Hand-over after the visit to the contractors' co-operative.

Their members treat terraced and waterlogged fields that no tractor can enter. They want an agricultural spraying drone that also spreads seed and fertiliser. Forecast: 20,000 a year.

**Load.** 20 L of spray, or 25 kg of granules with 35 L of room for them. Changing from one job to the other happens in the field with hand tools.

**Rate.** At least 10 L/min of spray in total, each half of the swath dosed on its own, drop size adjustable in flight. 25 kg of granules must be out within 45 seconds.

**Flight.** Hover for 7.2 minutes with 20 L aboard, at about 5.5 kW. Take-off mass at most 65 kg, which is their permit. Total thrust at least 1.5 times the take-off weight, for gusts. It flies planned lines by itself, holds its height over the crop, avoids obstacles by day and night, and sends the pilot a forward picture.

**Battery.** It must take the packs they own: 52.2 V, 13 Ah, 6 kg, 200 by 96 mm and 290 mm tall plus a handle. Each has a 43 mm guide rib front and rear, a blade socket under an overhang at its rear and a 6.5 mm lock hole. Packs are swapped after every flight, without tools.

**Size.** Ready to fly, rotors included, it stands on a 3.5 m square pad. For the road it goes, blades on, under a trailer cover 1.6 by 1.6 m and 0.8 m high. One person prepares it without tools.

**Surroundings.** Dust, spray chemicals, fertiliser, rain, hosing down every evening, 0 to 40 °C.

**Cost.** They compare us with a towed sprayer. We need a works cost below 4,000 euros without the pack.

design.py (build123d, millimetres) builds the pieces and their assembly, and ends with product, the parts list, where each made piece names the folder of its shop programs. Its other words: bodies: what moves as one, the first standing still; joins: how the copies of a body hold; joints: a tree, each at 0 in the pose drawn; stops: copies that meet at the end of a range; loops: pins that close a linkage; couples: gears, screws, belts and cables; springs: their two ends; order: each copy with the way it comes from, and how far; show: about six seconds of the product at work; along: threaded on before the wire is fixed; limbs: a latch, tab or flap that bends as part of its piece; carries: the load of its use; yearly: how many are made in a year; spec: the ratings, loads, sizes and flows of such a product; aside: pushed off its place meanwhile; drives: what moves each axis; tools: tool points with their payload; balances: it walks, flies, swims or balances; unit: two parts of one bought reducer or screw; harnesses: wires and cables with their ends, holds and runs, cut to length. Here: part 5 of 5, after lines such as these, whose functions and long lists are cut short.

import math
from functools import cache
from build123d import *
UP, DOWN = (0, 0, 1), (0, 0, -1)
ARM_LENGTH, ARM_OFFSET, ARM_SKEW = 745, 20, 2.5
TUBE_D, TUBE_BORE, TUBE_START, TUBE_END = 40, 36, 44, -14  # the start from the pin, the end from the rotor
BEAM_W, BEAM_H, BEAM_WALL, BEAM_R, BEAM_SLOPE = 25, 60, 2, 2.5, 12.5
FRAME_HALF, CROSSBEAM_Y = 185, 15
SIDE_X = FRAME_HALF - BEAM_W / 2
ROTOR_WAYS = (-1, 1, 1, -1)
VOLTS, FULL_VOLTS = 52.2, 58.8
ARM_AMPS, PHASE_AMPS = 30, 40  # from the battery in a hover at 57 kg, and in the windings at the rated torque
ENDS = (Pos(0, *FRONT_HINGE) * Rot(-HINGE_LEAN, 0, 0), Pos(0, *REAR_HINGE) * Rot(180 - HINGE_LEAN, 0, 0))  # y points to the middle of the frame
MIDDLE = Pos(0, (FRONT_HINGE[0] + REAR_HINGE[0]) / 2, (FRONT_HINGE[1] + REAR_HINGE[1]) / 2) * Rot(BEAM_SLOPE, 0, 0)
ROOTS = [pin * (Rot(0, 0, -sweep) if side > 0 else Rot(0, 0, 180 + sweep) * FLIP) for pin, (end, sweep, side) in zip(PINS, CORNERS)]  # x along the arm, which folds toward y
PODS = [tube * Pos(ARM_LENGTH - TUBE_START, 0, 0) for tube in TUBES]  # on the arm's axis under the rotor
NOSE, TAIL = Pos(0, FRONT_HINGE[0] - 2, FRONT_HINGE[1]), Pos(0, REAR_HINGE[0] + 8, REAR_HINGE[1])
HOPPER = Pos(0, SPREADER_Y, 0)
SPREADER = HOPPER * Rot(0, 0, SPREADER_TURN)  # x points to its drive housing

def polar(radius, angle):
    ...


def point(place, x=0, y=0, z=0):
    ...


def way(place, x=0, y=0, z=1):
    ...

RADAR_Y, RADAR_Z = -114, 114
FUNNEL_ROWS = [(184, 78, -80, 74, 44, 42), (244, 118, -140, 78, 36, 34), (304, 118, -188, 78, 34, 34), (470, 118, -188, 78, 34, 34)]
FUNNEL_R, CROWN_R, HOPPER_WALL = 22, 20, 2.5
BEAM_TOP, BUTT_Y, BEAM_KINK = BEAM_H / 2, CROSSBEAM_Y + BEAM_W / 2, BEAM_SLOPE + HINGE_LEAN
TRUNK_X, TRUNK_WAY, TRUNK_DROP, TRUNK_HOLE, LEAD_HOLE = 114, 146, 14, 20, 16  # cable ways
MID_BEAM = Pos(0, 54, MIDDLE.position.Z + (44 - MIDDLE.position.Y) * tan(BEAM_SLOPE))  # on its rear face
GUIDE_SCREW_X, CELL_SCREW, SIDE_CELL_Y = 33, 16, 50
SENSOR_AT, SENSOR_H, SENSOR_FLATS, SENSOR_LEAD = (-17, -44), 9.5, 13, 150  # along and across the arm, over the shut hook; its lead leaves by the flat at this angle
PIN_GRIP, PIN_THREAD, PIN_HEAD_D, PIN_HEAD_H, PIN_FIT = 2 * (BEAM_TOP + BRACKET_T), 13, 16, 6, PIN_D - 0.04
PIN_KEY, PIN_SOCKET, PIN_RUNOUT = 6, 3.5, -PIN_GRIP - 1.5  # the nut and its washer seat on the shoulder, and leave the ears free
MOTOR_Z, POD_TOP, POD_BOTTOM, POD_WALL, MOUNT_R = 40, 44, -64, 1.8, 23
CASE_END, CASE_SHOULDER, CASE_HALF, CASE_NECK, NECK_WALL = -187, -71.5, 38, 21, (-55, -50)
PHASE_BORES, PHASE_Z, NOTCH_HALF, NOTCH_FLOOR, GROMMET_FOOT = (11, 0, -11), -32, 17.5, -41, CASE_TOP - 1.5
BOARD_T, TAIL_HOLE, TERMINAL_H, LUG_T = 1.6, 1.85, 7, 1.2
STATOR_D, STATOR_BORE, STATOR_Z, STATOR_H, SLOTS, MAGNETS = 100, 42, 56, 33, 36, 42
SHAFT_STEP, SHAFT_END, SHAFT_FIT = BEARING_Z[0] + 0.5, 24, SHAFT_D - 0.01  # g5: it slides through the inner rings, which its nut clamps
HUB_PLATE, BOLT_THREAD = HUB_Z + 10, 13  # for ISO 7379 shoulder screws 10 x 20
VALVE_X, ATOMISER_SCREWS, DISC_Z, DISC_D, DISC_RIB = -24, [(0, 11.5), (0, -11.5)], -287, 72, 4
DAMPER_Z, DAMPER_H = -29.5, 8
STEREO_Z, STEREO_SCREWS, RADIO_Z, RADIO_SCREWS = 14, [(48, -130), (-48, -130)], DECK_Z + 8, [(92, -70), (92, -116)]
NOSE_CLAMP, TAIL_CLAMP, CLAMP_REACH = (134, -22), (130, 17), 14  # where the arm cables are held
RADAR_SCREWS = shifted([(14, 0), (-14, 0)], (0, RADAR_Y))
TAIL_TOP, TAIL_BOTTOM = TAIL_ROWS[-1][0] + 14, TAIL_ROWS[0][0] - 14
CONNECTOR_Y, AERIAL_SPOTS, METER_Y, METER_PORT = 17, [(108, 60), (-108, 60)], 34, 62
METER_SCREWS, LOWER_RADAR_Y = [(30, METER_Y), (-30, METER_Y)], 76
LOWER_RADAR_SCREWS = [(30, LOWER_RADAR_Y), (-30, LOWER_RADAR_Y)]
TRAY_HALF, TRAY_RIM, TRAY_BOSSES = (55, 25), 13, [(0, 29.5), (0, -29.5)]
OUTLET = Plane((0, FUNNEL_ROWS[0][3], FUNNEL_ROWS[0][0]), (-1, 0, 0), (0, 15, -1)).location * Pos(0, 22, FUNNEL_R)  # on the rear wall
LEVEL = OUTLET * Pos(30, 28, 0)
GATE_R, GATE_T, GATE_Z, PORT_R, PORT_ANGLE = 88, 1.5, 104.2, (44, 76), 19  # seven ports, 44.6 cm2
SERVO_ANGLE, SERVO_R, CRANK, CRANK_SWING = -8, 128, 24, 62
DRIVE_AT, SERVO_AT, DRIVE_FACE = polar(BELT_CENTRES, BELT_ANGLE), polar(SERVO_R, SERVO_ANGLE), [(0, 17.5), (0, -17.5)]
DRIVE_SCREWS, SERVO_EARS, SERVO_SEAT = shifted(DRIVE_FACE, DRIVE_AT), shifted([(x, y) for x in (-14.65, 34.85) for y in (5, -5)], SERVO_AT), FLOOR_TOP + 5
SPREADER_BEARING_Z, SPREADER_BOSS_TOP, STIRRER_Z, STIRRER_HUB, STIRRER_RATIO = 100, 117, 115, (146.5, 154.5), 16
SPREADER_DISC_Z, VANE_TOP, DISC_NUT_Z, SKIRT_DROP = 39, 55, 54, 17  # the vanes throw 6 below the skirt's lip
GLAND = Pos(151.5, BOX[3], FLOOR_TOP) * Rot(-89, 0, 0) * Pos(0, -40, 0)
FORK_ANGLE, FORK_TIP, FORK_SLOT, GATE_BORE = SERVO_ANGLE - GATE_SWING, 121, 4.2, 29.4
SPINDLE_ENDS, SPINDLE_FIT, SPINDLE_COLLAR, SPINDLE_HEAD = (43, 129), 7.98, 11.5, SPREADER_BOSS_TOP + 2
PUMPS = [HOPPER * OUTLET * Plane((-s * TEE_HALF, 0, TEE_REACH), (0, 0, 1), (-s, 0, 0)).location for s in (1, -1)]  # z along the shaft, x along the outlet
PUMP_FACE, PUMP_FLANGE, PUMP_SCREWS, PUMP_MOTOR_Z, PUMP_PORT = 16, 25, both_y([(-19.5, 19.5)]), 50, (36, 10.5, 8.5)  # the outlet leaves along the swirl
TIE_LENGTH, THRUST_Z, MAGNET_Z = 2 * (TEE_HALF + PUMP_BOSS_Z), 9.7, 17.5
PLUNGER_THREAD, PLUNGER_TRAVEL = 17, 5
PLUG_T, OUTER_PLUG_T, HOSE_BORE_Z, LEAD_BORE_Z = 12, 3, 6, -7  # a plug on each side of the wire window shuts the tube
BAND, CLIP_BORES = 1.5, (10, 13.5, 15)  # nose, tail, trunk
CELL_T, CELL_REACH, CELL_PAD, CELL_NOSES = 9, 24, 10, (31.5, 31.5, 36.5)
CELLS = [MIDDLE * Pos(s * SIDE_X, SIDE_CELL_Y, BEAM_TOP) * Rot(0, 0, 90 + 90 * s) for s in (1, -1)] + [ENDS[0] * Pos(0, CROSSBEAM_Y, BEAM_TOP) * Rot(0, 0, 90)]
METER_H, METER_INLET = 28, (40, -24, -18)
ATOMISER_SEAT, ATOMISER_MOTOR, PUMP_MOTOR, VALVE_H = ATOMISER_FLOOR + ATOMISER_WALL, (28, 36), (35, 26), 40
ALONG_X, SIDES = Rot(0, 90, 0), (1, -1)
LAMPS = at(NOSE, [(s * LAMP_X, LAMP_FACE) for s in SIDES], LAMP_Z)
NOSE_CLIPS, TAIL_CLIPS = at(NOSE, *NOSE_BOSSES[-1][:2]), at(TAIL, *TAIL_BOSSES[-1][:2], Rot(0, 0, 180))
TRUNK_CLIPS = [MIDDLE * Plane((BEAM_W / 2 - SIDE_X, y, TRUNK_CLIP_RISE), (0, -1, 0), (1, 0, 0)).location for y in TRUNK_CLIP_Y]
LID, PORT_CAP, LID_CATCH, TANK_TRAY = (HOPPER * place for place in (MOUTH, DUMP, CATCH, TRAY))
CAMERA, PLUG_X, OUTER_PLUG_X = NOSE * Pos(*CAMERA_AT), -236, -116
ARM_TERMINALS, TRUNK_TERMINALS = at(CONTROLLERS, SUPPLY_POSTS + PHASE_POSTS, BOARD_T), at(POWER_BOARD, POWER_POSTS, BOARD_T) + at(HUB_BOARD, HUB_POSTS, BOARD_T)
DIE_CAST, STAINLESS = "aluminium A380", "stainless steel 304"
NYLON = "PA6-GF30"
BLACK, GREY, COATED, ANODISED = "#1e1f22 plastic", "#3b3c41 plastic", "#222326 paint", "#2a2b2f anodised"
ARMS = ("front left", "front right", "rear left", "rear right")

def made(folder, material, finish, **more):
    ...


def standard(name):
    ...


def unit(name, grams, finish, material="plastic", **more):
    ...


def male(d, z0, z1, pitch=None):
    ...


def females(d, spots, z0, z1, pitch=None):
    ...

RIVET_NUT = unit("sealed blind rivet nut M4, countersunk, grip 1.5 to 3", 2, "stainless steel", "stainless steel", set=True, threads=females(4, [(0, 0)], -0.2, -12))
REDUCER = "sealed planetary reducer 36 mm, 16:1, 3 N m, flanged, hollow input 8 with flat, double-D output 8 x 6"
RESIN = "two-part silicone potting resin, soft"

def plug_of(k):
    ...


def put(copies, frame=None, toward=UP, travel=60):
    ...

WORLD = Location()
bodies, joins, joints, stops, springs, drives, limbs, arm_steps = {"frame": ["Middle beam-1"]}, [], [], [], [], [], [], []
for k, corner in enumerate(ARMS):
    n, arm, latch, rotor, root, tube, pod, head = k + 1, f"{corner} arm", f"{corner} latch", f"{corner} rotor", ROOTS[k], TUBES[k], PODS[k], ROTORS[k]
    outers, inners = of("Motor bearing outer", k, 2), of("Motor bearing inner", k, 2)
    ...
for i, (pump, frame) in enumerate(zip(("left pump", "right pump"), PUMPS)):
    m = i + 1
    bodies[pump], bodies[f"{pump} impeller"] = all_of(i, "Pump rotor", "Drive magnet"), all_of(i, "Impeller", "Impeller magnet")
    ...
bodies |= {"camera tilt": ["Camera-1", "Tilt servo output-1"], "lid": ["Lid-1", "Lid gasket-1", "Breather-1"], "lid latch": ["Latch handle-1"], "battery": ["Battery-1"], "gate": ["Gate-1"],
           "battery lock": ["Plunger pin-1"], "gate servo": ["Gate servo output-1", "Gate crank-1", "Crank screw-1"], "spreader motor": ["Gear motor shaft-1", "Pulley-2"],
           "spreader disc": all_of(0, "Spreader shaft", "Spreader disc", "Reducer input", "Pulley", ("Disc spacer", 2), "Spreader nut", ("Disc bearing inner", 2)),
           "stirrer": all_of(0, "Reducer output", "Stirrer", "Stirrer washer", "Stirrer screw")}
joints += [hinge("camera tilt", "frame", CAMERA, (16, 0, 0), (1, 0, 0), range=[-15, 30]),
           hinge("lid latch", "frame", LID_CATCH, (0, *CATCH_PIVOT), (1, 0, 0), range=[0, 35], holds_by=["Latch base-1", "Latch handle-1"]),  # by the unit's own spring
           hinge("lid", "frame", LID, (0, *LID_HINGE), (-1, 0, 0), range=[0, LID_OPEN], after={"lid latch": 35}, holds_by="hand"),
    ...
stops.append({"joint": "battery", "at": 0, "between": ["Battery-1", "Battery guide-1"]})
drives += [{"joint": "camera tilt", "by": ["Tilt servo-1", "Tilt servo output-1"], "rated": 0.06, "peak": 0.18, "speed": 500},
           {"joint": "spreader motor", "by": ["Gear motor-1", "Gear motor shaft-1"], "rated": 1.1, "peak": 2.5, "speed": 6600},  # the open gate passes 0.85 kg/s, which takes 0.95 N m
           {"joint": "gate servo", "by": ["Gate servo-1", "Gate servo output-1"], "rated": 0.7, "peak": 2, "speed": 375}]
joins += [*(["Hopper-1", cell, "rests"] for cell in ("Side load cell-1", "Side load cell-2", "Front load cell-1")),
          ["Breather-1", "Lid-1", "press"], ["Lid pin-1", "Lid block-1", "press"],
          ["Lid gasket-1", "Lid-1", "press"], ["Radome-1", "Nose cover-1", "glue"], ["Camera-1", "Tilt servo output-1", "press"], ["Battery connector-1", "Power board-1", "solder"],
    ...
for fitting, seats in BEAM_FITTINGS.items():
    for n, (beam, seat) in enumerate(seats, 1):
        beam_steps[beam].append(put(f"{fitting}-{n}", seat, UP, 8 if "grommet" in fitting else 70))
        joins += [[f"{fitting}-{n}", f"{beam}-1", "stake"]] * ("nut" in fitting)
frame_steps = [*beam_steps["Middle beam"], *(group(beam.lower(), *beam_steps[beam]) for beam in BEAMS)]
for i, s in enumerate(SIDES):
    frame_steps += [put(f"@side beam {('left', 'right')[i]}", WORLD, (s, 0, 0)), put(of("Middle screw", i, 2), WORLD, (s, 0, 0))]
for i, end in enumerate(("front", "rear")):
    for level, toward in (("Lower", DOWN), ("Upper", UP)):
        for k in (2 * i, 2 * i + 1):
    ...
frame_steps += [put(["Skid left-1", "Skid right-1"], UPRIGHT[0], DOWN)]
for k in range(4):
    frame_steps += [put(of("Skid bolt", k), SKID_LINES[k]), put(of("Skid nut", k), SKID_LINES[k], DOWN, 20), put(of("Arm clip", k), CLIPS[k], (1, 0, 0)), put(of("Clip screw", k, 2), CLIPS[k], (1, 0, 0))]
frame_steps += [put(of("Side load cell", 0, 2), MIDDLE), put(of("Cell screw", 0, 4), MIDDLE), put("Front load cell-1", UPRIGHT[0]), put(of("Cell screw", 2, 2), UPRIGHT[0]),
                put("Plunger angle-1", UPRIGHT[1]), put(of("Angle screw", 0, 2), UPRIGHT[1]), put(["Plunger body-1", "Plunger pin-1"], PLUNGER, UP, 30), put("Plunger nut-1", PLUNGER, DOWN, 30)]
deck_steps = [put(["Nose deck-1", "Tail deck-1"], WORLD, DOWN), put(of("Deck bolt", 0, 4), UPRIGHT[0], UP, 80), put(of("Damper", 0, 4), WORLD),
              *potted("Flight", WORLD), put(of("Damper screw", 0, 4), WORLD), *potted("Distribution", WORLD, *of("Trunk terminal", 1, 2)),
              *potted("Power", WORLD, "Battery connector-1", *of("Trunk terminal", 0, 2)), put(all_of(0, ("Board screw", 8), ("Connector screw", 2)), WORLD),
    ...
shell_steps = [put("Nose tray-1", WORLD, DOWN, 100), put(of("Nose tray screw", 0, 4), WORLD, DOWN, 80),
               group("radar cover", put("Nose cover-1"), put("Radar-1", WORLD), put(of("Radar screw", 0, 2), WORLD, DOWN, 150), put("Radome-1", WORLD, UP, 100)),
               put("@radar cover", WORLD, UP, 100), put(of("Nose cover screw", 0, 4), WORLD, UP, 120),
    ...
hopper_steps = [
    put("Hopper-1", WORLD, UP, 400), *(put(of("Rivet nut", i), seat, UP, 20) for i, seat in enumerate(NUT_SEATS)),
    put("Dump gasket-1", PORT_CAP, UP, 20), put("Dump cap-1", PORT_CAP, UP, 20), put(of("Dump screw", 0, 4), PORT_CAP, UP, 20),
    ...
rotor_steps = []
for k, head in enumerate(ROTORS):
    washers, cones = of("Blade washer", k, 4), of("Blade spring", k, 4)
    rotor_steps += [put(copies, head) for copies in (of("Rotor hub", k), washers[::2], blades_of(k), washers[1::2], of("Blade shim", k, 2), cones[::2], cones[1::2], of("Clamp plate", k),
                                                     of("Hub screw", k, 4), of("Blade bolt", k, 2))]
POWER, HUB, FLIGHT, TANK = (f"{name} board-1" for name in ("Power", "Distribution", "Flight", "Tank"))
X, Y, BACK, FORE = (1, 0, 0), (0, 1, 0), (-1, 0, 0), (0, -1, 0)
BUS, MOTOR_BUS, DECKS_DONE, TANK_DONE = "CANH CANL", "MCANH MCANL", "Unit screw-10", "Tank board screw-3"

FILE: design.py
AVIONICS_PINS = f"VNOSE GND +5V GND GND GND {BUS}"  # the only 8-way lead in the nose: its supplies fit no signal socket
HOSE = "black braided silicone hose 8x5.5"
SPREADER_CORES = [("VDISC", "red", 1.5, "motor.1"), ("VDISC", "pink", 1.5, "motor.2"), ("GND", "black", 1.5, "motor.3"), ("GND", "blue", 1.5, "motor.4"), ("DISC", "yellow", 0.05, "motor.5"),
                  ("+12V", "orange", 0.6, "servo.1"), ("GND", "brown", 0.6, "servo.2"), ("GATE", "white", 0.05, "servo.3")]


def plugged(board, ref, **more):
    return {"board": board, "ref": ref, "keyed": "by a coloured band", **more}


def lead(copy, frame, spot, out, by="lead", **more):
    return {"on": copy, "by": by, "at": point(frame, *spot), "out": way(frame, *out), **more}


def hold(frame, spot, along, **more):
    return {"at": point(frame, *spot), "along": way(frame, *along), **more}


def taped(copy, frame, spot, along):
    return hold(frame, spot, along, by="tape", on=copy)


def p_clip(copy, place, bore):
    return hold(place, (0, CLAMP_REACH, bore / 2 + BAND), X, by=copy, after=copy)


def led(frame, *spots, side=1):
    return [point(frame, side * x, y, z) for x, y, z in spots]


def colour(net, pin):
    return "red" if net[0] == "+" or net in ("VBAT", "VAUX", "VTANK", "VNOSE", "VLAMP", "VPUMP_L", "VPUMP_R") else "black" if net == "GND" else ("yellow", "green", "white")[pin % 3]


def straight(nets, a, b, size, amps=0.05):
    """Wires from pin to like pin; only the supply wires carry the current."""
    return [[net, f"{a}.{pin}", f"{b}.{pin}", f"{size} {colour(net, pin)}", amps if colour(net, pin) in ("red", "black") else 0.05] for pin, net in enumerate(nets.split(), 1)]


def pigtail(name, board, far, nets, amps, length, *via, size="AWG26 silicone", after=DECKS_DONE, **holds):
    """A lead from a board's socket to one unit; those that are held along the outside have a sleeve."""
    return {"name": name, "after": after, "ends": {"board": board, "far": far}, "holds": holds, "runs": [{"via": ["board", length, *via, "far"], "cover": "sleeve" if holds else "twisted"}],
            "wires": straight(nets, "board", "far", size, amps)}


def lugs(name, places, size, out, **numbers):
    """Ring lugs, crimped on after threading, on the numbered terminals."""
    return {end: lead(f"{name}-{n + 1}", places[n], (0, 0, TERMINAL_H), out, f"ring M{size}", row=way(places[n]), fitted_in_place=True) for end, n in numbers.items()}


harnesses = []
for k, corner in enumerate(ARMS):
    n, rear, side, root, pod, controller = k + 1, k // 2, SIDES[k % 2], ROOTS[k], PODS[k], f"Controller board-{k + 1}"
    main, clip = (HUB, POWER)[rear], f"{('Nose', 'Tail')[rear]} clip-{k % 2 + 1}"
    ends = {"feed": plugged(main, f"J{2 + k % 2}", after=DECKS_DONE), "bus": plugged(main, f"J{5 + k % 2}", after=DECKS_DONE), "node": plugged(controller, "J2"),
            **lugs("Arm terminal", ARM_TERMINALS, 4, BACK, plus=5 * k, minus=5 * k + 1)}
    runs = [["feed", (60, 80)[rear], "clip"], {"via": ["bus", (100, 85)[rear], "clip"], "cover": "twisted"},
            {"via": ["clip", (655, 660)[rear], *led(root, (-10, -28, 0), (TUBE_START, -ARM_OFFSET, 0)), "plug"], "cover": "braid"},
            *(["plug", 117, *led(pod, (-186, y, -6), (-164, y, -21)), pole] for pole, y in (("plus", 5.5), ("minus", -5.5))), {"via": ["plug", 106, *led(pod, (-180, 0, -12)), "node"], "cover": "twisted"}]
    if rear:
        ends |= {"meter": lead("Flow meter-1", TAIL, (side * METER_PORT, METER_Y, TAIL_BOTTOM + 10), UP, "fitting"),
                 "valve": lead(f"Valve-{k - 1}", pod, (VALVE_X, 0, ATOMISER_SEAT + VALVE_H + 10), UP, "fitting")}
        runs += [["meter", 108, "clip"], ["plug", 122, "outer", 338, *led(pod, (-30, 0, 2), (0, 0, -30), (0, 0, -155)), "valve"]]
        cable = {"kind": HOSE, "d": 8, "from": "meter", "to": "valve"}
    else:
        ends |= {"radio": lead("Radio-1", NOSE, (RADIO_SCREWS[0][0] + 7 * side, RADIO_SCREWS[0][1] - 12, RADIO_Z + 20), UP, "SMA", after=DECKS_DONE, keyed="marked left and right"),
                 "aerial": lead(f"Rod aerial-{n}", pod, (0, 0, POD_BOTTOM), UP, "solder")}
        runs += [["radio", (100, 250)[k], *led(NOSE, *([(100, -62, 18), (102, -34, 8)] if side > 0 else [(66, -76, 22), (-60, -48, 20)])), "clip"], ["plug", 124, "outer", 177, *led(pod, (-25, 0, 0), (0, 0, -25)), "aerial"]]
        cable = {"kind": "RG178 coax", "d": 1.8, "from": "radio", "to": "aerial"}
    harnesses.append({"name": f"{corner} arm", "after": f"Window grommet-{n}", "ends": ends, "runs": runs, "cables": [cable],
                      "holds": {"clip": p_clip(clip, (NOSE_CLIPS + TAIL_CLIPS)[k], CLIP_BORES[rear]), "plug": hold(pod, (PLUG_X, 0, 0), X, by=f"Cable plug-{n}"),
                                "outer": hold(pod, (OUTER_PLUG_X, 0, rear * HOSE_BORE_Z), X, by=plug_of(k))},
                      "wires": [["VBAT", "feed.2", "plus.1", "AWG10 silicone red", ARM_AMPS], ["GND", "feed.1", "minus.1", "AWG10 silicone black", ARM_AMPS],
                                *straight(f"{MOTOR_BUS} PULSE{n}>PULSE", "bus", "node", "AWG26 silicone")]})
    harnesses.append({"name": f"{corner} phases", "after": f"@{corner} motor",
                      "holds": {**{f"seal {p}": hold(pod, (sum(NECK_WALL) / 2, y, PHASE_Z), X, by=f"Phase seal-{n}", after=f"@{corner} controller") for p, y in zip("ABC", PHASE_BORES)},
                                "post": hold(pod, (0, 30.3, -33), X, by="glue", on=f"Cradle-{n}")},
                      "ends": {"stator": lead(f"Stator-{n}", pod, (40, 0, STATOR_Z - 4), DOWN, row=way(pod, *Y), pitch=7), **lugs("Arm terminal", ARM_TERMINALS, 4, X, A=5 * k + 2, B=5 * k + 3, C=5 * k + 4)},
                      "runs": [*([p, 20.2, f"seal {p}", length, "post"] for p, length in zip("ABC", (58, 63, 70))), ["post", 118, *led(pod, (26, 24, -18), (38, 4, 10)), "stator"]],
                      "wires": [[f"PHASE_{p}", f"{p}.1", f"stator.{i}", "AWG10 silicone black", PHASE_AMPS] for i, p in enumerate("ABC", 1)]})
    if rear:
        harnesses.append({"name": f"{corner} atomiser", "after": f"Window grommet-{n}",
                          "holds": {"outer": hold(pod, (OUTER_PLUG_X, 0, LEAD_BORE_Z), X, by=plug_of(k)), "fork": hold(pod, (5, 0, -190), DOWN)},
                          "ends": {"board": plugged(controller, "J6", fitted_in_place=True), "motor": lead(f"Atomiser motor-{k - 1}", pod, (6, 0, ATOMISER_SEAT + ATOMISER_MOTOR[1]), UP),
                                   "valve": lead(f"Valve-{k - 1}", pod, (VALVE_X + 4, 4.5, ATOMISER_SEAT + VALVE_H), UP)},
                          "runs": [{"via": ["board", 81, *led(pod, (-150, 0, -12)), "outer", 295, *led(pod, (-24, 6, -10), (-5, 7, -30), (0, 6, -150)), "fork"], "cover": "twisted"},
                                   ["fork", 45, "motor"], ["fork", 50, "valve"]],
                          "wires": [*straight("VAUX GND SPEED", "board", "motor", "AWG24 silicone", 1.2), ["VAUX", "board.4", "valve.1", "AWG26 silicone red", 0.06],
                                    ["VALVE_N", "board.5", "valve.2", "AWG26 silicone white", 0.06]]})

# The trunk carries 61 A in a loaded hover, on 100 A wire and 200 A terminals, and 160 to 185 A at full thrust.
harnesses.append({"name": "trunk", "after": DECKS_DONE,
                  "ends": {"bus": plugged(POWER, "J7"), "node": plugged(HUB, "J4", fitted_in_place=True),
                           **lugs("Trunk terminal", TRUNK_TERMINALS, 5, BACK, feed=0, earth=1, plus=2, minus=3)},
                  "holds": {"tail": hold(TAIL, (-TRUNK_X, 45, -17), FORE), "nose": hold(NOSE, (-70, -12, 2), X),
                            **{name: p_clip(f"Trunk clip-{i + 1}", TRUNK_CLIPS[i], CLIP_BORES[2]) for i, name in enumerate(("front", "rear"))}},
                  "runs": [["feed", 69, "tail"], ["earth", 78, "tail"], {"via": ["bus", 130, *led(TAIL, (-44, 84, 6), (-90, 76, -2)), "tail"], "cover": "twisted"},
                           {"via": ["tail", 305, *led(ENDS[1], (-TRUNK_X, CROSSBEAM_Y, TRUNK_DROP)), *led(MID_BEAM, (-TRUNK_WAY, 0, 0)), "rear"], "cover": "braid"}, {"via": ["rear", 132, "front"], "cover": "braid"},
                           {"via": ["front", 255, *led(MIDDLE, (-149, -175, -2)), *led(ENDS[0], (-TRUNK_X - 3, 42, -TRUNK_DROP), (-TRUNK_X, CROSSBEAM_Y, -TRUNK_DROP)), "nose"], "cover": "braid"},
                           ["nose", 72, "plus"], ["nose", 68, "minus"], {"via": ["nose", 75, "node"], "cover": "twisted"}],
                  "wires": [["VBAT", "feed.1", "plus.1", "16 mm2 silicone red", 2 * ARM_AMPS + 1], ["GND", "earth.1", "minus.1", "16 mm2 silicone black", 2 * ARM_AMPS + 1],
                            *straight(f"{BUS} PULSE3 {MOTOR_BUS} PULSE4", "bus", "node", "AWG26 silicone")]})

harnesses += [pigtail("avionics", plugged(HUB, "J7"), plugged(FLIGHT, "J1"), AVIONICS_PINS, 0.6, 45),
              pigtail("motor link", plugged(HUB, "J13"), plugged(FLIGHT, "J7"), f"{MOTOR_BUS} PULSE1 PULSE2 PULSE3 PULSE4", 0.05, 45),
              pigtail("radar", plugged(FLIGHT, "J2"), lead("Radar-1", NOSE, (0, RADAR_Y, RADAR_Z), DOWN), f"+24V GND {BUS}", 0.42, 190),
              pigtail("stereo", plugged(FLIGHT, "J3"), lead("Stereo unit-1", NOSE, (-28, -138, STEREO_Z + 11), Y), "+24V GND STEREO_TX STEREO_RX", 0.08, 65),
              pigtail("camera", plugged(FLIGHT, "J4"), lead("Camera-1", CAMERA, (-15, 0, 0), BACK), "+5VP GND", 0.3, 85, *led(NOSE, (-20, -122, 4), (-34, -136, -6))),
              pigtail("video", lead("Radio-1", NOSE, (93, -106, RADIO_Z + 14), UP, "M5 3"), lead("Camera-1", CAMERA, (-15, 4, 4), BACK), "VIDEO_P VIDEO_N", 0.05, 170,
                      *led(NOSE, (76, -110, 28), (30, -116, 18), (-14, -122, 9), (-28, -134, 0))),
              pigtail("tilt servo", plugged(FLIGHT, "J5"), lead("Tilt servo-1", CAMERA, (30, 15, 2), Y), "+5VP GND TILT", 0.2, 35),
              pigtail("radio", plugged(FLIGHT, "J6"), lead("Radio-1", NOSE, (85, -100, RADIO_Z + 14), UP), "+24V GND RADIO_TX RADIO_RX", 0.25, 55),
              pigtail("front load cell", plugged(HUB, "J12"), lead("Front load cell-1", CELLS[2], (-12, 0, CELL_T / 2), BACK), "+5VS GND WEIGHT", 0.02, 80, *led(NOSE, (2, -14, 28))),
              pigtail("flow meter", plugged(POWER, "J11"), lead("Flow meter-1", TAIL, (12, METER_Y, TAIL_BOTTOM), UP), "+5VS GND FLOW_L FLOW_R", 0.2, 130, *led(TAIL, (12, 110, -26), (14, 98, -46), (16, 50, -54))),
              pigtail("lower radar", plugged(POWER, "J12"), lead("Lower radar-1", TAIL, (-14, LOWER_RADAR_Y, TAIL_BOTTOM), UP), f"+5VS GND {BUS}", 0.4, 110, *led(TAIL, (-14, 110, -26), (-14, 98, -46)))]

for i, (hand, side) in enumerate(zip(("left", "right"), SIDES)):
    letter, pump = hand[0].upper(), PUMPS[i]
    harnesses += [
        pigtail(f"{hand} headlight", plugged(HUB, f"J{8 + i}"), lead(f"Headlight-{i + 1}", LAMPS[i], (0, 24, 10), Y), "VLAMP LAMP_N", 0.12, 145, *led(NOSE, (72, -56, -4), (115, -62, -12), (148, -86, -10), side=side)),
        pigtail(f"{hand} satellite aerial", plugged(POWER, f"J{9 + i}"), lead(f"Satellite aerial-{i + 1}", TAIL, (*AERIAL_SPOTS[i], TAIL_TOP - 11), DOWN), f"+5V GND {BUS}", 0.15, (120, 135)[i], *led(TAIL, (80, 72, 8), side=side)),
        pigtail(f"{hand} load cell", plugged(POWER, f"J{15 + i}"), lead(f"Side load cell-{i + 1}", MIDDLE, (side * SIDE_X, SIDE_CELL_Y + 23, BEAM_TOP + CELL_T / 2), Y), f"+5VS GND WEIGHT_{letter}", 0.02,
                265, *led(TAIL, (70, 12, 12), side=side), *led(ENDS[1], (TRUNK_X, 0, -TRUNK_DROP), (TRUNK_X, 32, -TRUNK_DROP), side=side), "beam", 65,
                beam=taped(f"Side beam {hand}-1", MIDDLE, (side * (SIDE_X - 6), 135, BEAM_TOP + 1.8), FORE)),
        pigtail(f"{hand} pump", plugged(TANK, f"J{2 + i}"), lead(f"Pump motor-{i + 1}", pump, (0, 0, PUMP_MOTOR_Z + PUMP_MOTOR[1]), UP), f"VPUMP_{letter} GND PUMP_{letter}", 1.5,
                58, "wall", *([184, *led(HOPPER, (-132, 68, 277), (-95, 103, 270)), "back", 165] if side > 0 else [140]), size="AWG24 silicone", after=TANK_DONE, wall=taped("Hopper-1", TANK_TRAY, (-85, -12 * i, 2), BACK),
                **({"back": taped("Hopper-1", HOPPER, (0, FUNNEL_ROWS[2][3] + FUNNEL_R + 2, 268), X)} if side > 0 else {})),
        {"name": f"{hand} pump hose", "after": "Tail tray screw-3", "runs": [["pump", 250, *led(WORLD, (28, 180, 222), (38, 190, 320), side=side), "meter"]],
         "ends": {"pump": lead(f"Hose barb-{i + 1}", pump * Pos(*PUMP_PORT), (14, 0, 0), X, "fitting"),
                  "meter": lead("Flow meter-1", TAIL * Pos(0, METER_Y, TAIL_BOTTOM), (side * METER_INLET[0], *METER_INLET[1:]), FORE, "fitting")},
         "cables": [{"kind": HOSE, "d": 8, "from": "pump", "to": "meter"}]}]
    for rear, (main, ref) in enumerate(((HUB, 10), (POWER, 13))):
        k = 2 * rear + i
        sensor = ROOTS[k] * Pos(*SENSOR_AT, BEAM_TOP - SENSOR_H / 2) * Rot(0, 0, SENSOR_LEAD)
        harnesses.append(pigtail(f"{ARMS[k]} lock", plugged(main, f"J{ref + i}"), lead(f"Lock sensor-{k + 1}", sensor, (SENSOR_FLATS / 2, 0, 0), X), f"+5VS GND LOCK_{letter}", 0.02,
                                 110, "beam", (70, 60)[rear], beam=taped(f"{('Front', 'Rear')[rear]} crossbeam-1", ENDS[rear], (side * 145, CROSSBEAM_Y - BEAM_W / 2 - 1.8, side * 6), (side, 0, 0))))

harnesses += [
    pigtail("tank feed", plugged(POWER, "J8", fitted_in_place=True), plugged(TANK, "J1"), "GND GND CANH VTANK VTANK CANL", 1.7, 350, *led(TAIL, (-70, 70, 16), (-108, 30, 18)), *led(ENDS[1], (-TRUNK_X, CROSSBEAM_Y, -TRUNK_DROP)),
            "beam", 140, "wall", 100, *led(TANK_TRAY, (-62, 14, 18)), size="AWG24 silicone", after=TANK_DONE,
            beam=taped("Middle beam-1", MID_BEAM, (-118, 3, 0), DOWN), wall=taped("Hopper-1", TANK_TRAY, (-86, 50, 3), FORE)),
    pigtail("level sensor", plugged(TANK, "J5"), lead("Level sensor-1", HOPPER * LEVEL, (0, 0, 5), UP), "+12V GND LEVEL", 0.02, 70, "wall", 170, *led(HOPPER, (-132, 72, 244), (-85, 108, 240)), after=TANK_DONE,
            wall=taped("Hopper-1", TANK_TRAY, (-85, -24, 1.8), BACK)),
    {"name": "spreader", "after": "Spreader nut-1",
     "ends": {"board": plugged(TANK, "J4", after="@spreader", fitted_in_place=True), "jacket": {"on": "Board tray-1", "by": "strip", **hold(TANK_TRAY, (53, -14, TRAY_RIM + 6), BACK)},
              "cores": {"on": "Gland-1", "by": "strip", **hold(SPREADER * GLAND, (0, 0, -11), DOWN)},
              "motor": lead("Gear motor-1", SPREADER * Pos(*DRIVE_AT), (0, -20.5, 160), FORE), "servo": lead("Gate servo-1", SPREADER * Pos(*SERVO_AT), (22, 0, SERVO_SEAT + 29.2), UP)},
     "holds": {"gland": hold(SPREADER * GLAND, (0, 0, 12), DOWN, by="Gland-1")},
     "runs": [["board", 24, "jacket"], ["jacket", 320, *led(WORLD, (-166, -197, 240), (-218, -180, 135), (-208, -140, 112)), "gland", 23, "cores"],
              ["cores", 70, *led(SPREADER, (158, 30, 154), (148, 8, 160)), "motor"], ["cores", 90, *led(SPREADER, (160, 30, 150), (154, -4, 158)), "servo"]],
     "cables": [{"kind": "8x0.22 PUR cable", "d": 6, "from": "jacket", "to": "cores", "cores": [[net, str(pin), str(pin), hue, amps] for pin, (net, hue, amps, far) in enumerate(SPREADER_CORES, 1)]}],
     "wires": [[net, *pins, f"AWG24 {hue}", amps] for pin, (net, hue, amps, far) in enumerate(SPREADER_CORES, 1) for pins in ((f"board.{pin}", f"jacket.{pin}"), (f"cores.{pin}", far))]}]


def running(lap):
    fast = ["left pump", "left pump impeller", "right pump", "right pump impeller", *(f"{corner} atomiser" for corner in ARMS[2:])]
    return {**{f"{corner} rotor": 720 * lap * sense for corner, sense in zip(ARMS, ROTOR_WAYS)}, **dict.fromkeys(fast, -1080 * lap), "spreader motor": 1080 * lap}


product = {
    "name": "Agricultural spraying and spreading quadcopter",
    "yearly": 20000,
    "pieces": {
        "Front crossbeam": made("front_crossbeam", "aluminium 6061-T6", ANODISED),
        "Rear crossbeam": made("rear_crossbeam", "aluminium 6061-T6", ANODISED),
        "Side beam left": made("side_beam_left", "aluminium 6061-T6", ANODISED),
        "Side beam right": made("side_beam_right", "aluminium 6061-T6", ANODISED),
        "Middle beam": made("middle_beam", "aluminium 6063-T6", ANODISED),
        "Upper bracket front left": made("upper_bracket_front_left", DIE_CAST, COATED),
        "Lower bracket front left": made("lower_bracket_front_left", DIE_CAST, COATED),
        "Upper bracket front right": made("upper_bracket_front_right", DIE_CAST, COATED),
        "Lower bracket front right": made("lower_bracket_front_right", DIE_CAST, COATED),
        "Upper bracket rear left": made("upper_bracket_rear_left", DIE_CAST, COATED),
        "Lower bracket rear left": made("lower_bracket_rear_left", DIE_CAST, COATED),
        "Upper bracket rear right": made("upper_bracket_rear_right", DIE_CAST, COATED),
        "Lower bracket rear right": made("lower_bracket_rear_right", DIE_CAST, COATED),
        "Beam nut": RIVET_NUT,
        "Web nut": RIVET_NUT,
        "Beam sleeve": unit("aluminium round spacer 5.3 x 8 x 58", 4.4, "aluminium", "aluminium"),
        "Trunk grommet": unit("quick-fit rubber grommet for a 20 mm hole, 20 x 17, 2 mm panel", 2, "black rubber", "rubber EPDM", flexible=True),
        "Lead grommet": unit("quick-fit rubber grommet for a 16 mm hole, 16 x 12, 2 mm panel", 1.3, "black rubber", "rubber EPDM", flexible=True),
        "Web grommet": unit("quick-fit rubber grommet for a 20 mm hole, 20 x 17, 3 mm panel", 2, "black rubber", "rubber EPDM", flexible=True),
        "Plunger angle": made("plunger_angle", "aluminium 6063-T6", ANODISED),
        "Angle screw": standard("ISO7380 M4x12"),
        "Plunger body": unit("index plunger M10x1, pin 5, travel 5, with rest position", 10, "stainless steel", "stainless steel", threads=[male(10, -1, -PLUNGER_THREAD, 1)]),
        "Plunger pin": unit("index plunger M10x1, pin 5, travel 5, with rest position", 10, BLACK, "steel pin with a PA6 knob"),
        "Plunger nut": standard("ISO4035 M10x1"),
        "Frame bolt": standard("ISO4762 M5x75"),
        "Frame nut": standard("ISO7040 M5"),
        "Frame dowel": unit("coiled spring pin ISO 8750 6 x 70, stainless", 10, "stainless steel", "stainless steel"),
        "Middle screw": standard("ISO4762 M5x12"),
        "Catch pin": unit("hardened dowel pin ISO 8734 8 x 80, stainless", 31, "stainless steel", "stainless steel 420"),
        "Lock sensor": unit("potted inductive proximity sensor 5 V, flush, range 3 mm on all metals, open collector, M4 stud", 8, BLACK, threads=[male(4, 0, -5)]),
        "Skid left": made("skid_left", "aluminium 6061-T6", COATED),
        "Skid right": made("skid_right", "aluminium 6061-T6", COATED),
        "Skid bolt": standard("ISO4762 M5x40"),
        "Skid nut": standard("ISO7040 M5"),
        "Arm clip": made("arm_clip", "TPU", BLACK),
        "Clip screw": standard("ISO7380 M4x12"),
        "Battery guide": made("battery_guide", NYLON, BLACK),
        "Guide screw": standard("ISO7380 M4x10"),
        "Side load cell": unit("load cell 30 kg with amplifier 5 V, output limited to 3 V, flat pad", 45, BLACK, "aluminium"),
        "Front load cell": unit("load cell 30 kg with amplifier 5 V, output limited to 3 V, swivel pad", 45, BLACK, "aluminium"),
        "Cell screw": standard("ISO7380 M4x16"),
        "Trunk clip": unit("nylon P-clip 15", 2, BLACK),
        "Trunk screw": standard("ISO7380 M4x10"),
        "Root fitting left": made("root_fitting_left", DIE_CAST, COATED),
        "Root fitting right": made("root_fitting_right", DIE_CAST, COATED),
        "Hinge bush": unit("flanged plain bush 10 x 12 x 10, flange 18, plastic", 0.7, "dark grey plastic", "filled pa6 with solid lubricant"),
        "Hinge pin": made("hinge_pin", "stainless steel 420", "stainless steel", threads=[male(8, PIN_RUNOUT, -PIN_GRIP - PIN_THREAD)]),
        "Hinge washer": standard("ISO7089 M8"),
        "Hinge nut": standard("ISO7040 M8"),
        "Latch lever": made("latch_lever", DIE_CAST, COATED),
        "Latch spring": made("latch_spring", "stainless spring steel 301", "stainless steel"),
        "Latch pin": standard("ISO2338 5x55"),
        "Latch set screw": standard("ISO4026 M4x8"),
        "Arm tube": unit("roll-wrapped carbon fibre tube 40 x 36, cut to length and drilled", 250, "#1d1e21 plastic", "carbon fibre"),
        "Keeper left": made("keeper_left", "PA6", BLACK),
        "Keeper right": made("keeper_right", "PA6", BLACK),
        "Arm rivet": unit("blind rivet 4 x 10, dome, A4 stainless with A4 mandrel, grip 5 to 6.5", 1.1, "stainless steel", "stainless steel 316", set=True),
        "Rivet mandrel": unit("blind rivet 4 x 10, dome, A4 stainless with A4 mandrel, grip 5 to 6.5", 0.43, "stainless steel", "stainless steel 316", set=True),
        "Cable plug": made("cable_plug", "foam", "black foam"),
        "Aerial plug": made("aerial_plug", "rubber EPDM", "black rubber"),
        "Hose plug": made("hose_plug", "rubber EPDM", "black rubber"),
        "Window grommet": made("window_grommet", "rubber EPDM", "black rubber"),
        "Motor mount": made("motor_mount", DIE_CAST, COATED),
        "Cradle": made("cradle", DIE_CAST, COATED),
        "Clamp screw": standard("ISO4762 M5x35"),
        "Controller case": made("controller_case", DIE_CAST, COATED),
        "Controller board": made("controller_board", "FR4", "green"),
        "Thermal pad": unit("self-adhesive insulating thermal pad 66 x 24 x 0.5, 5 W/m K", 2.5, "grey rubber", "silicone"),
        "Controller screw": standard("ISO7380 M3x6"),
        "Arm terminal": unit("solder terminal REDCUBE THR 74650194, M4, 85 A", 5, "zinc steel", "tinned brass", threads=females(4, [(0, 0)], TERMINAL_H, 0.5)),
        "Arm terminal screw": standard("ISO7380 M4x6"),
        "Case gasket": made("case_gasket", "foam", "black foam"),
        "Phase seal": made("phase_seal", "foam", "black foam"),
        "Case screw": standard("ISO7380 M3x10"),
        "Red lens": made("lamp_lens", "PC", "#ff3a4a plastic"),
        "Green lens": made("lamp_lens", "PC", "#35e0a0 plastic"),
        "Lens screw": standard("ISO7380 M3x8"),
        "Pod hood": made("pod_hood", NYLON, GREY),
        "Pod bowl": made("pod_bowl", NYLON, GREY),
        "Hood screw": standard("ISO7380 M3x8"),
        "Bowl screw": standard("ISO7380 M4x16"),
        "Motor base": made("motor_base", DIE_CAST, COATED),
        "Motor screw": standard("ISO4762 M6x50"),
        "Stator": unit("frameless outrunner motor 100 x 33, 36 slots, 42 magnets, 48 rpm/V, 52 V 4 kW", 1080, "copper", "electrical steel and copper"),
        "Magnet ring": unit("frameless outrunner motor 100 x 33, 36 slots, 42 magnets, 48 rpm/V, 52 V 4 kW", 370, "blackened steel", "steel and neodymium"),
        "Motor bearing outer": standard("BEARING 6002"),
        "Motor bearing inner": standard("BEARING 6002"),
        "Motor spacer": unit("ground spacer sleeve 15.1 x 18 x 27", 16, "zinc steel", "steel"),
        "Motor bell": made("motor_bell", DIE_CAST, COATED),
        "Motor shaft": made("motor_shaft", "bolt steel 23MnB4", "zinc steel", threads=[male(10, SHAFT_STEP - 4.5, SHAFT_END)]),
        "Shaft collar": unit("ground spacer sleeve 15.1 x 20 x 3", 3, "zinc steel", "steel"),
        "Shaft washer": standard("ISO7089 M10"),
        "Shaft nut": standard("ISO7040 M10"),
        "Rotor hub": made("rotor_hub", "aluminium 6061-T6", ANODISED),
        "Clamp plate": made("clamp_plate", "aluminium 6061-T6", ANODISED),
        "Hub screw": standard("ISO4762 M5x45"),
        "Blade bolt": unit("shoulder screw ISO 7379 10 x 20, M8 with locking patch, stainless", 26, "stainless steel", "stainless steel", threads=[male(8, 0, -BOLT_THREAD)]),
        "Blade washer": unit("ptfe friction washer 10.5 x 30 x 0.8", 1.1, "white plastic", "PTFE"),
        "Blade shim": unit("shim washer 10.5 x 30 x 0.8, stainless", 3.9, "stainless steel", "stainless steel"),
        "Blade spring": unit("disc spring DIN 2093 C, 20 x 10.2 x 0.5, 254 N", 0.9, "stainless steel", "stainless spring steel", flexible=True),
        "Blade ccw": made("blade_ccw", NYLON, BLACK),
        "Blade cw": made("blade_cw", NYLON, BLACK),
        "Rod aerial": unit("dipole aerial 2.4 and 5.8 GHz, flanged, with lead", 14, BLACK),
        "Lance boot": made("lance_boot", "rubber NBR", "black rubber"),
        "Boot sleeve": unit("flanged spacer 4.3 x 6.5 x 4, stainless", 0.8, "stainless steel", "stainless steel"),
        "Lance": made("lance", NYLON, BLACK),
        "Atomiser housing": made("atomiser_housing", NYLON, BLACK),
        "Atomiser motor": unit("sealed brushless motor 28 x 36 with driver, 52 V 60 W, 15000 rpm", 85, "aluminium", "aluminium", threads=females(3, ATOMISER_SCREWS, 0, 7)),
        "Atomiser rotor": unit("sealed brushless motor 28 x 36 with driver, 52 V 60 W, 15000 rpm", 9, "stainless steel", "stainless steel", threads=[male(5, DISC_Z + 1, DISC_Z - 5.5)]),
        "Distributor": made("distributor", NYLON, BLACK),
        "Atomiser screw": standard("ISO7380 M3x16"),
        "Valve": unit("in-line solenoid valve 16 x 40, 52 V 3 W, shut at rest, FKM seat, M8 nose with face seal", 30, BLACK, "stainless steel", threads=[male(8, 0, -6.5, 1)]),
        "Valve nut": standard("ISO4035 M8x1"),
        "Lance screw": standard("TAPPING 2.9x9.5"),
        "Atomiser disc": made("atomiser_disc", NYLON, BLACK),
        "Atomiser ring": made("atomiser_ring", NYLON, BLACK),
        "Disc nut": standard("DIN1587 M5"),
        "Nose deck": made("nose_deck", DIE_CAST, COATED),
        "Tail deck": made("tail_deck", DIE_CAST, COATED),
        "Deck bolt": standard("ISO4762 M5x70"),
        "Nose cover": made("nose_cover", "ASA", GREY),
        "Nose tray": made("nose_tray", "ASA", GREY),
        "Tail cover": made("tail_cover", "ASA", GREY),
        "Tail tray": made("tail_tray", "ASA", GREY),
        "Nose cover screw": standard("ISO7380 M4x10"),
        "Nose tray screw": standard("ISO7380 M4x10"),
        "Tail cover screw": standard("ISO7380 M4x10"),
        "Tail tray screw": standard("ISO7380 M4x10"),
        "Flight board": made("flight_board", "FR4", "green"),
        "Distribution board": made("distribution_board", "FR4", "green"),
        "Power board": made("power_board", "FR4", "green"),
        "Board screw": standard("ISO7380 M3x8"),
        "Flight potting": unit(RESIN, 40, "black rubber", "silicone"),
        "Distribution potting": unit(RESIN, 35, "black rubber", "silicone"),
        "Power potting": unit(RESIN, 70, "black rubber", "silicone"),
        "Damper": unit("silicone gel bobbin 8 x 8, M3 stud and nut, 0.15 N/mm", 1.5, "grey rubber", "silicone and brass",  # the 95 g module rides at 13 Hz, half the rotors' 26 Hz
                       threads=[male(3, 0, -5), *females(3, [(0, 0)], DAMPER_H, DAMPER_H - 4)]),
        "Damper screw": standard("ISO7380 M3x5"),
        "Trunk terminal": unit("solder terminal M5, 12 x 12 x 7, 16 tails, 200 A", 8, "zinc steel", "tinned brass", threads=females(5, [(0, 0)], TERMINAL_H, 0.5)),
        "Trunk terminal screw": standard("ISO4762 M5x8"),
        "Headlight": unit("twin LED headlight with driver, 12 to 80 V 6 W", 60, GREY, "aluminium"),
        "Headlight lens": unit("twin LED headlight with driver, 12 to 80 V 6 W", 4, "#fffbe0 plastic", "PC"),
        "Stereo unit": unit("sealed stereo vision module 24 V 2 W", 70, BLACK),
        "Tilt servo": unit("micro servo 5 V, metal gears, 0.18 N m, foot mount", 13, BLACK),
        "Tilt servo output": unit("micro servo 5 V, metal gears, 0.18 N m, foot mount", 1, "brass", "brass"),
        "Camera": unit("sealed pilot camera 12 MP, 5 V 1.5 W, splined socket", 25, BLACK),
        "Radio": unit("sealed radio and video link module 24 V 6 W", 45, "aluminium", "aluminium"),
        "Unit screw": standard("ISO7380 M3x8"),
        "Nose clip": unit("nylon P-clip 10", 2, BLACK),
        "Tail clip": unit("nylon P-clip 13.5", 2, BLACK),
        "Cable screw": standard("ISO7380 M4x10"),
        "Radar": unit("360 degree phased array radar module 24 V 10 W", 190, "aluminium", "aluminium", threads=females(3, [(x, 0) for x, y in RADAR_SCREWS], 0, 8)),
        "Radar screw": standard("ISO7380 M3x8"),
        "Radome": made("radome", "PC", "#77777c plastic"),
        "Battery connector": unit("blade battery connector, 10 blades, keyed, 100 V 300 A, for boards, with screw foot", 160, BLACK),
        "Connector screw": standard("ISO7380 M4x12"),
        "Satellite aerial": unit("RTK helix aerial with receiver and compass, 5 V, M12 stud", 45, BLACK, threads=[male(12, 0, -11, 1)]),
        "Aerial nut": standard("ISO4035 M12x1"),
        "Flow meter": unit("two-channel electromagnetic flow meter 5 V, 0.3 to 12 L/min, open-collector pulses", 140, BLACK, "PP", threads=females(3, [(x, 0) for x, y in METER_SCREWS], 0, -8)),
        "Lower radar": unit("downward and rearward radar module 5 V 2 W", 70, BLACK, threads=females(3, [(x, 0) for x, y in LOWER_RADAR_SCREWS], 0, -8)),
        "Meter screw": standard("ISO7380 M3x8"),
        "Battery": unit("lithium battery pack 14S, 52.2 V 13 Ah, with power button, protection board, fuse, thermistors and a keyed socket that floats 1.5 mm", 6000, "#4b4d52 plastic", "lithium pouch cells in a case"),
        "Hopper": made("hopper", "HDPE", "#d9d5d3 plastic"),
        "Lid": made("lid", "PP", "#55575b plastic"),
        "Lid block": made("lid_block", NYLON, BLACK),
        "Lid gasket": made("lid_gasket", "foam", "black foam"),
        "Lid pin": unit("coiled spring pin 4 x 55, stainless", 4, "stainless steel", "stainless steel"),
        "Breather": unit("umbrella valve 16 for a 3 mm hole", 0.5, "black rubber", "rubber FKM"),
        "Rivet nut": RIVET_NUT,
        "Block screw": standard("ISO7380 M4x12"),
        "Latch base": unit("sprung hook latch 44 wide with wire loop", 10, BLACK),
        "Latch handle": unit("sprung hook latch 44 wide with wire loop", 18, BLACK),
        "Catch screw": standard("ISO7380 M4x12"),
        "Dump gasket": made("dump_gasket", "foam", "black foam"),
        "Dump cap": made("dump_cap", "PP", GREY),
        "Dump screw": standard("ISO7380 M4x12"),
        "Throat cap": made("throat_cap", "PP", BLACK),
        "Throat gasket": made("throat_gasket", "foam", "black foam"),
        "Throat cap screw": standard("ISO7380 M4x16"),
        "Board tray": made("board_tray", NYLON, BLACK),
        "Tank board": made("tank_board", "FR4", "black"),
        "Tank potting": unit(RESIN, 28, "black rubber", "silicone"),
        "Tray screw": standard("ISO7380 M4x12"),
        "Tank board screw": standard("TAPPING 2.9x8"),
        "Board cover": made("board_cover", NYLON, BLACK),
        "Board cover screw": standard("TAPPING 2.9x8"),
        "Tee": unit("sealed bulkhead tee M20 with two plug sockets 16", 22, BLACK, "PP", threads=[male(20, 0, -14, 1.5)]),
        "Tee seal": {"bought": "ORING 15.5x2", "material": "rubber FKM"},
        "Strainer": unit("suction strainer 50 mesh with elbow foot and swivel nut M20", 18, BLACK, "PP", threads=females(20, [(0, 0)], 0, 13, 1.5)),
        "Level sensor": unit("sealed capacitive level sensor M12, 12 V, open collector", 10, BLACK, "PP", threads=[male(12, 0, -14, 1)]),
        "Level nut": standard("ISO4035 M12x1"),
        "Pump casing": made("pump_casing", "PP-GF30", BLACK),
        "Pump cup": made("pump_cup", "PP-GF30", BLACK),
        "Impeller": made("impeller", "PP-GF30", BLACK),
        "Pump housing": made("pump_housing", "PP-GF30", BLACK),
        "Pump seal": {"bought": "ORING 40x1.5", "material": "rubber FKM"},
        "Pump spindle": standard("ISO2338 4x32"),
        "Thrust washer": unit("alumina thrust washer 4.1 x 9 x 1", 0.2, "white plastic", "ceramic"),
        "Pump tie": unit("hexagon standoff M3 x 40, female-female, 5.5 across flats, stainless", 7, "stainless steel", "stainless steel",
                         threads=females(3, [(0, 0)], 0, 8) + females(3, [(0, 0)], TIE_LENGTH, TIE_LENGTH - 8)),
        "Tie screw": standard("ISO4762 M3x22"),
        "Impeller magnet": unit("magnetic coupling inner rotor 17 x 12, 4 poles, 0.2 N m, sheathed in PP, with carbon bush", 14, BLACK, "neodymium in PP"),
        "Drive magnet": unit("magnetic coupling outer rotor 32 x 24, 4 poles, 0.2 N m, bore 5", 60, "zinc steel", "steel and neodymium"),
        "Pump motor": unit("sealed brushless motor 35 x 26 with driver, 52 V 80 W, 12000 rpm", 100, COATED, "aluminium", threads=females(3, ATOMISER_SCREWS, 0, 7)),
        "Pump rotor": unit("sealed brushless motor 35 x 26 with driver, 52 V 80 W, 12000 rpm", 5, "stainless steel", "stainless steel"),
        "Pump motor screw": standard("ISO7380 M3x8"),
        "Pump screw": standard("TAPPING 2.9x16"),
        "Hose barb": unit("sealed hose nipple for 8 x 5.5 hose, long thread M8", 8, "stainless steel", "stainless steel", threads=[male(8, 0, -16.5)]),
        "Spreader deck": made("spreader_deck", NYLON, BLACK),
        "Spreader shroud": made("spreader_shroud", NYLON, BLACK),
        "Drive cover": made("drive_cover", NYLON, BLACK),
        "Spreader skirt": made("spreader_skirt", "rubber EPDM", "#45423f plastic"),
        "Spreader disc": made("spreader_disc", NYLON, "#45423f plastic"),
        "Gate": made("gate", STAINLESS, "stainless steel"),
        "Stirrer": made("stirrer", NYLON, BLACK),
        "Stirrer washer": unit("wide washer ISO 7093, 4.3 x 12 x 1, stainless", 0.8, "stainless steel", "stainless steel"),
        "Stirrer screw": standard("ISO7380 M4x10"),
        "Reducer case": unit(REDUCER, 95, "stainless steel", "stainless steel"),
        "Reducer input": unit(REDUCER, 8, "stainless steel", "stainless steel"),
        "Reducer output": unit(REDUCER, 16, "stainless steel", "stainless steel", threads=females(4, [(0, 0)], STIRRER_HUB[1] - 0.3, STIRRER_HUB[1] - 10)),
        "Reducer screw": standard("TAPPING 2.9x9.5"),
        "Belt cover": made("belt_cover", NYLON, BLACK),
        "Belt cover screw": standard("TAPPING 2.9x9.5"),
        "Spreader shaft": made("spreader_shaft", "stainless steel 303", "stainless steel", threads=[male(8, DISC_NUT_Z + 2, SPINDLE_ENDS[0])]),
        "Gate crank": made("gate_crank", "acetal (POM)", "white plastic"),
        "Disc bearing outer": standard("BEARING 608"),
        "Disc bearing inner": standard("BEARING 608"),
        "Disc spacer": unit("spacer sleeve 8.2 x 12 x 3, stainless", 1.4, "stainless steel", "stainless steel"),
        "Spreader nut": standard("ISO7040 M8"),
        "Pulley": unit("timing pulley HTD 3M, 24 teeth, 9 mm belt, bore 8 with flat", 14, "aluminium", "aluminium"),
        "Belt": unit("timing belt HTD 348-3M-9", 8, "black rubber", "rubber"),
        "Gear motor": unit("brushless planetary gear motor 42 mm with driver, 52 V 160 W, 1100 rpm, 1.1 N m", 400, "zinc steel", "steel", threads=females(4, DRIVE_FACE, 0, 9)),
        "Gear motor shaft": unit("brushless planetary gear motor 42 mm with driver, 52 V 160 W, 1100 rpm, 1.1 N m", 18, "stainless steel", "stainless steel"),
        "Drive screw": standard("ISO7380 M4x10"),
        "Gate servo": unit("sealed servo 40 x 20, 12 V, 2 N m", 59, BLACK),
        "Gate servo output": unit("sealed servo 40 x 20, 12 V, 2 N m", 1.2, "brass", "brass", threads=females(3, [(0, 0)], 0, 8)),
        "Servo screw": standard("TAPPING 3.5x9.5"),
        "Crank screw": standard("ISO7380 M3x6"),
        "Shroud screw": standard("TAPPING 3.5x13"),
        "Skirt screw": standard("TAPPING 3.5x13"),
        "Drive cover screw": standard("TAPPING 3.5x13"),
        "Throat screw": unit("knurled thumb screw DIN 464 M4 x 12 with locking patch, stainless", 8, "stainless steel", "stainless steel", threads=[male(4, 0, -12)]),
        "Gland": {"bought": "GLAND M12", "finish": BLACK},
        "Gland nut": standard("ISO4035 M12x1.5"),
    },
    "bodies": bodies,
    "joins": joins,  # screws and plain nuts in metal are locked with threadlocker
    "joints": joints,
    "stops": stops,
    "springs": springs,
    "limbs": limbs,
    "drives": drives,
    "loops": [{"type": "slot", "between": ["gate", "gate servo"], "axis": UP, "along": way(SPREADER, *polar(1, FORK_ANGLE), 0),
               "at": point(SPREADER * Pos(*SERVO_AT), *polar(CRANK, SERVO_ANGLE + 180 + CRANK_SWING), GATE_Z + GATE_T / 2)}],
    "couples": [{"follows": "spreader disc", "drive": "spreader motor", "between": ["Pulley-1", "Pulley-2"], "belt": "Belt-1"},
                {"follows": "stirrer", "drive": "spreader disc", "ratio": 1 / STIRRER_RATIO, "between": ["Reducer output-1", "Reducer input-1"], "unit": True}],
    "harnesses": harnesses,  # each hose end has an ear clamp
    "order": [*frame_steps, *arm_steps, *deck_steps, *hopper_steps, *shell_steps, *rotor_steps, {**put("Battery-1", WORLD, UP, 360), "aside": {"Plunger pin-1": [-PLUNGER_TRAVEL, 0, 0]}}],
    "tools": [{"on": "Hopper-1", "at": point(HOPPER, 0, -55, 380), "payload_kg": 25}],
    "balances": True,
    "show": [{"light": True, "seconds": 0.3},
             {"move": {**running(1), "camera tilt": 30, "gate servo": 2 * CRANK_SWING}, "seconds": 2, "steady": True},
             {"move": {**running(2), "camera tilt": 0, "gate servo": 0}, "seconds": 2, "steady": True}],
    "carries": [{"on": ["Hopper-1"], "newtons": 245}],
    "spec": {"grams": 32000, "volts": VOLTS, "watts": 5500, "run_hours": 0.12,
             "loads": [{"on": f"Rotor hub-{k + 1}", "newtons": 260, "way": way(pod)} for k, pod in enumerate(PODS)],  # full thrust
             "flows": [{"of": "water", "bar": 2.2, "bore": 4, "in": point(HOPPER * OUTLET, 0, 0, 10), "out": point(pump * Pos(*PUMP_PORT), 12)} for pump in PUMPS]},  # on from there in the hoses to meter, valve and disc
}
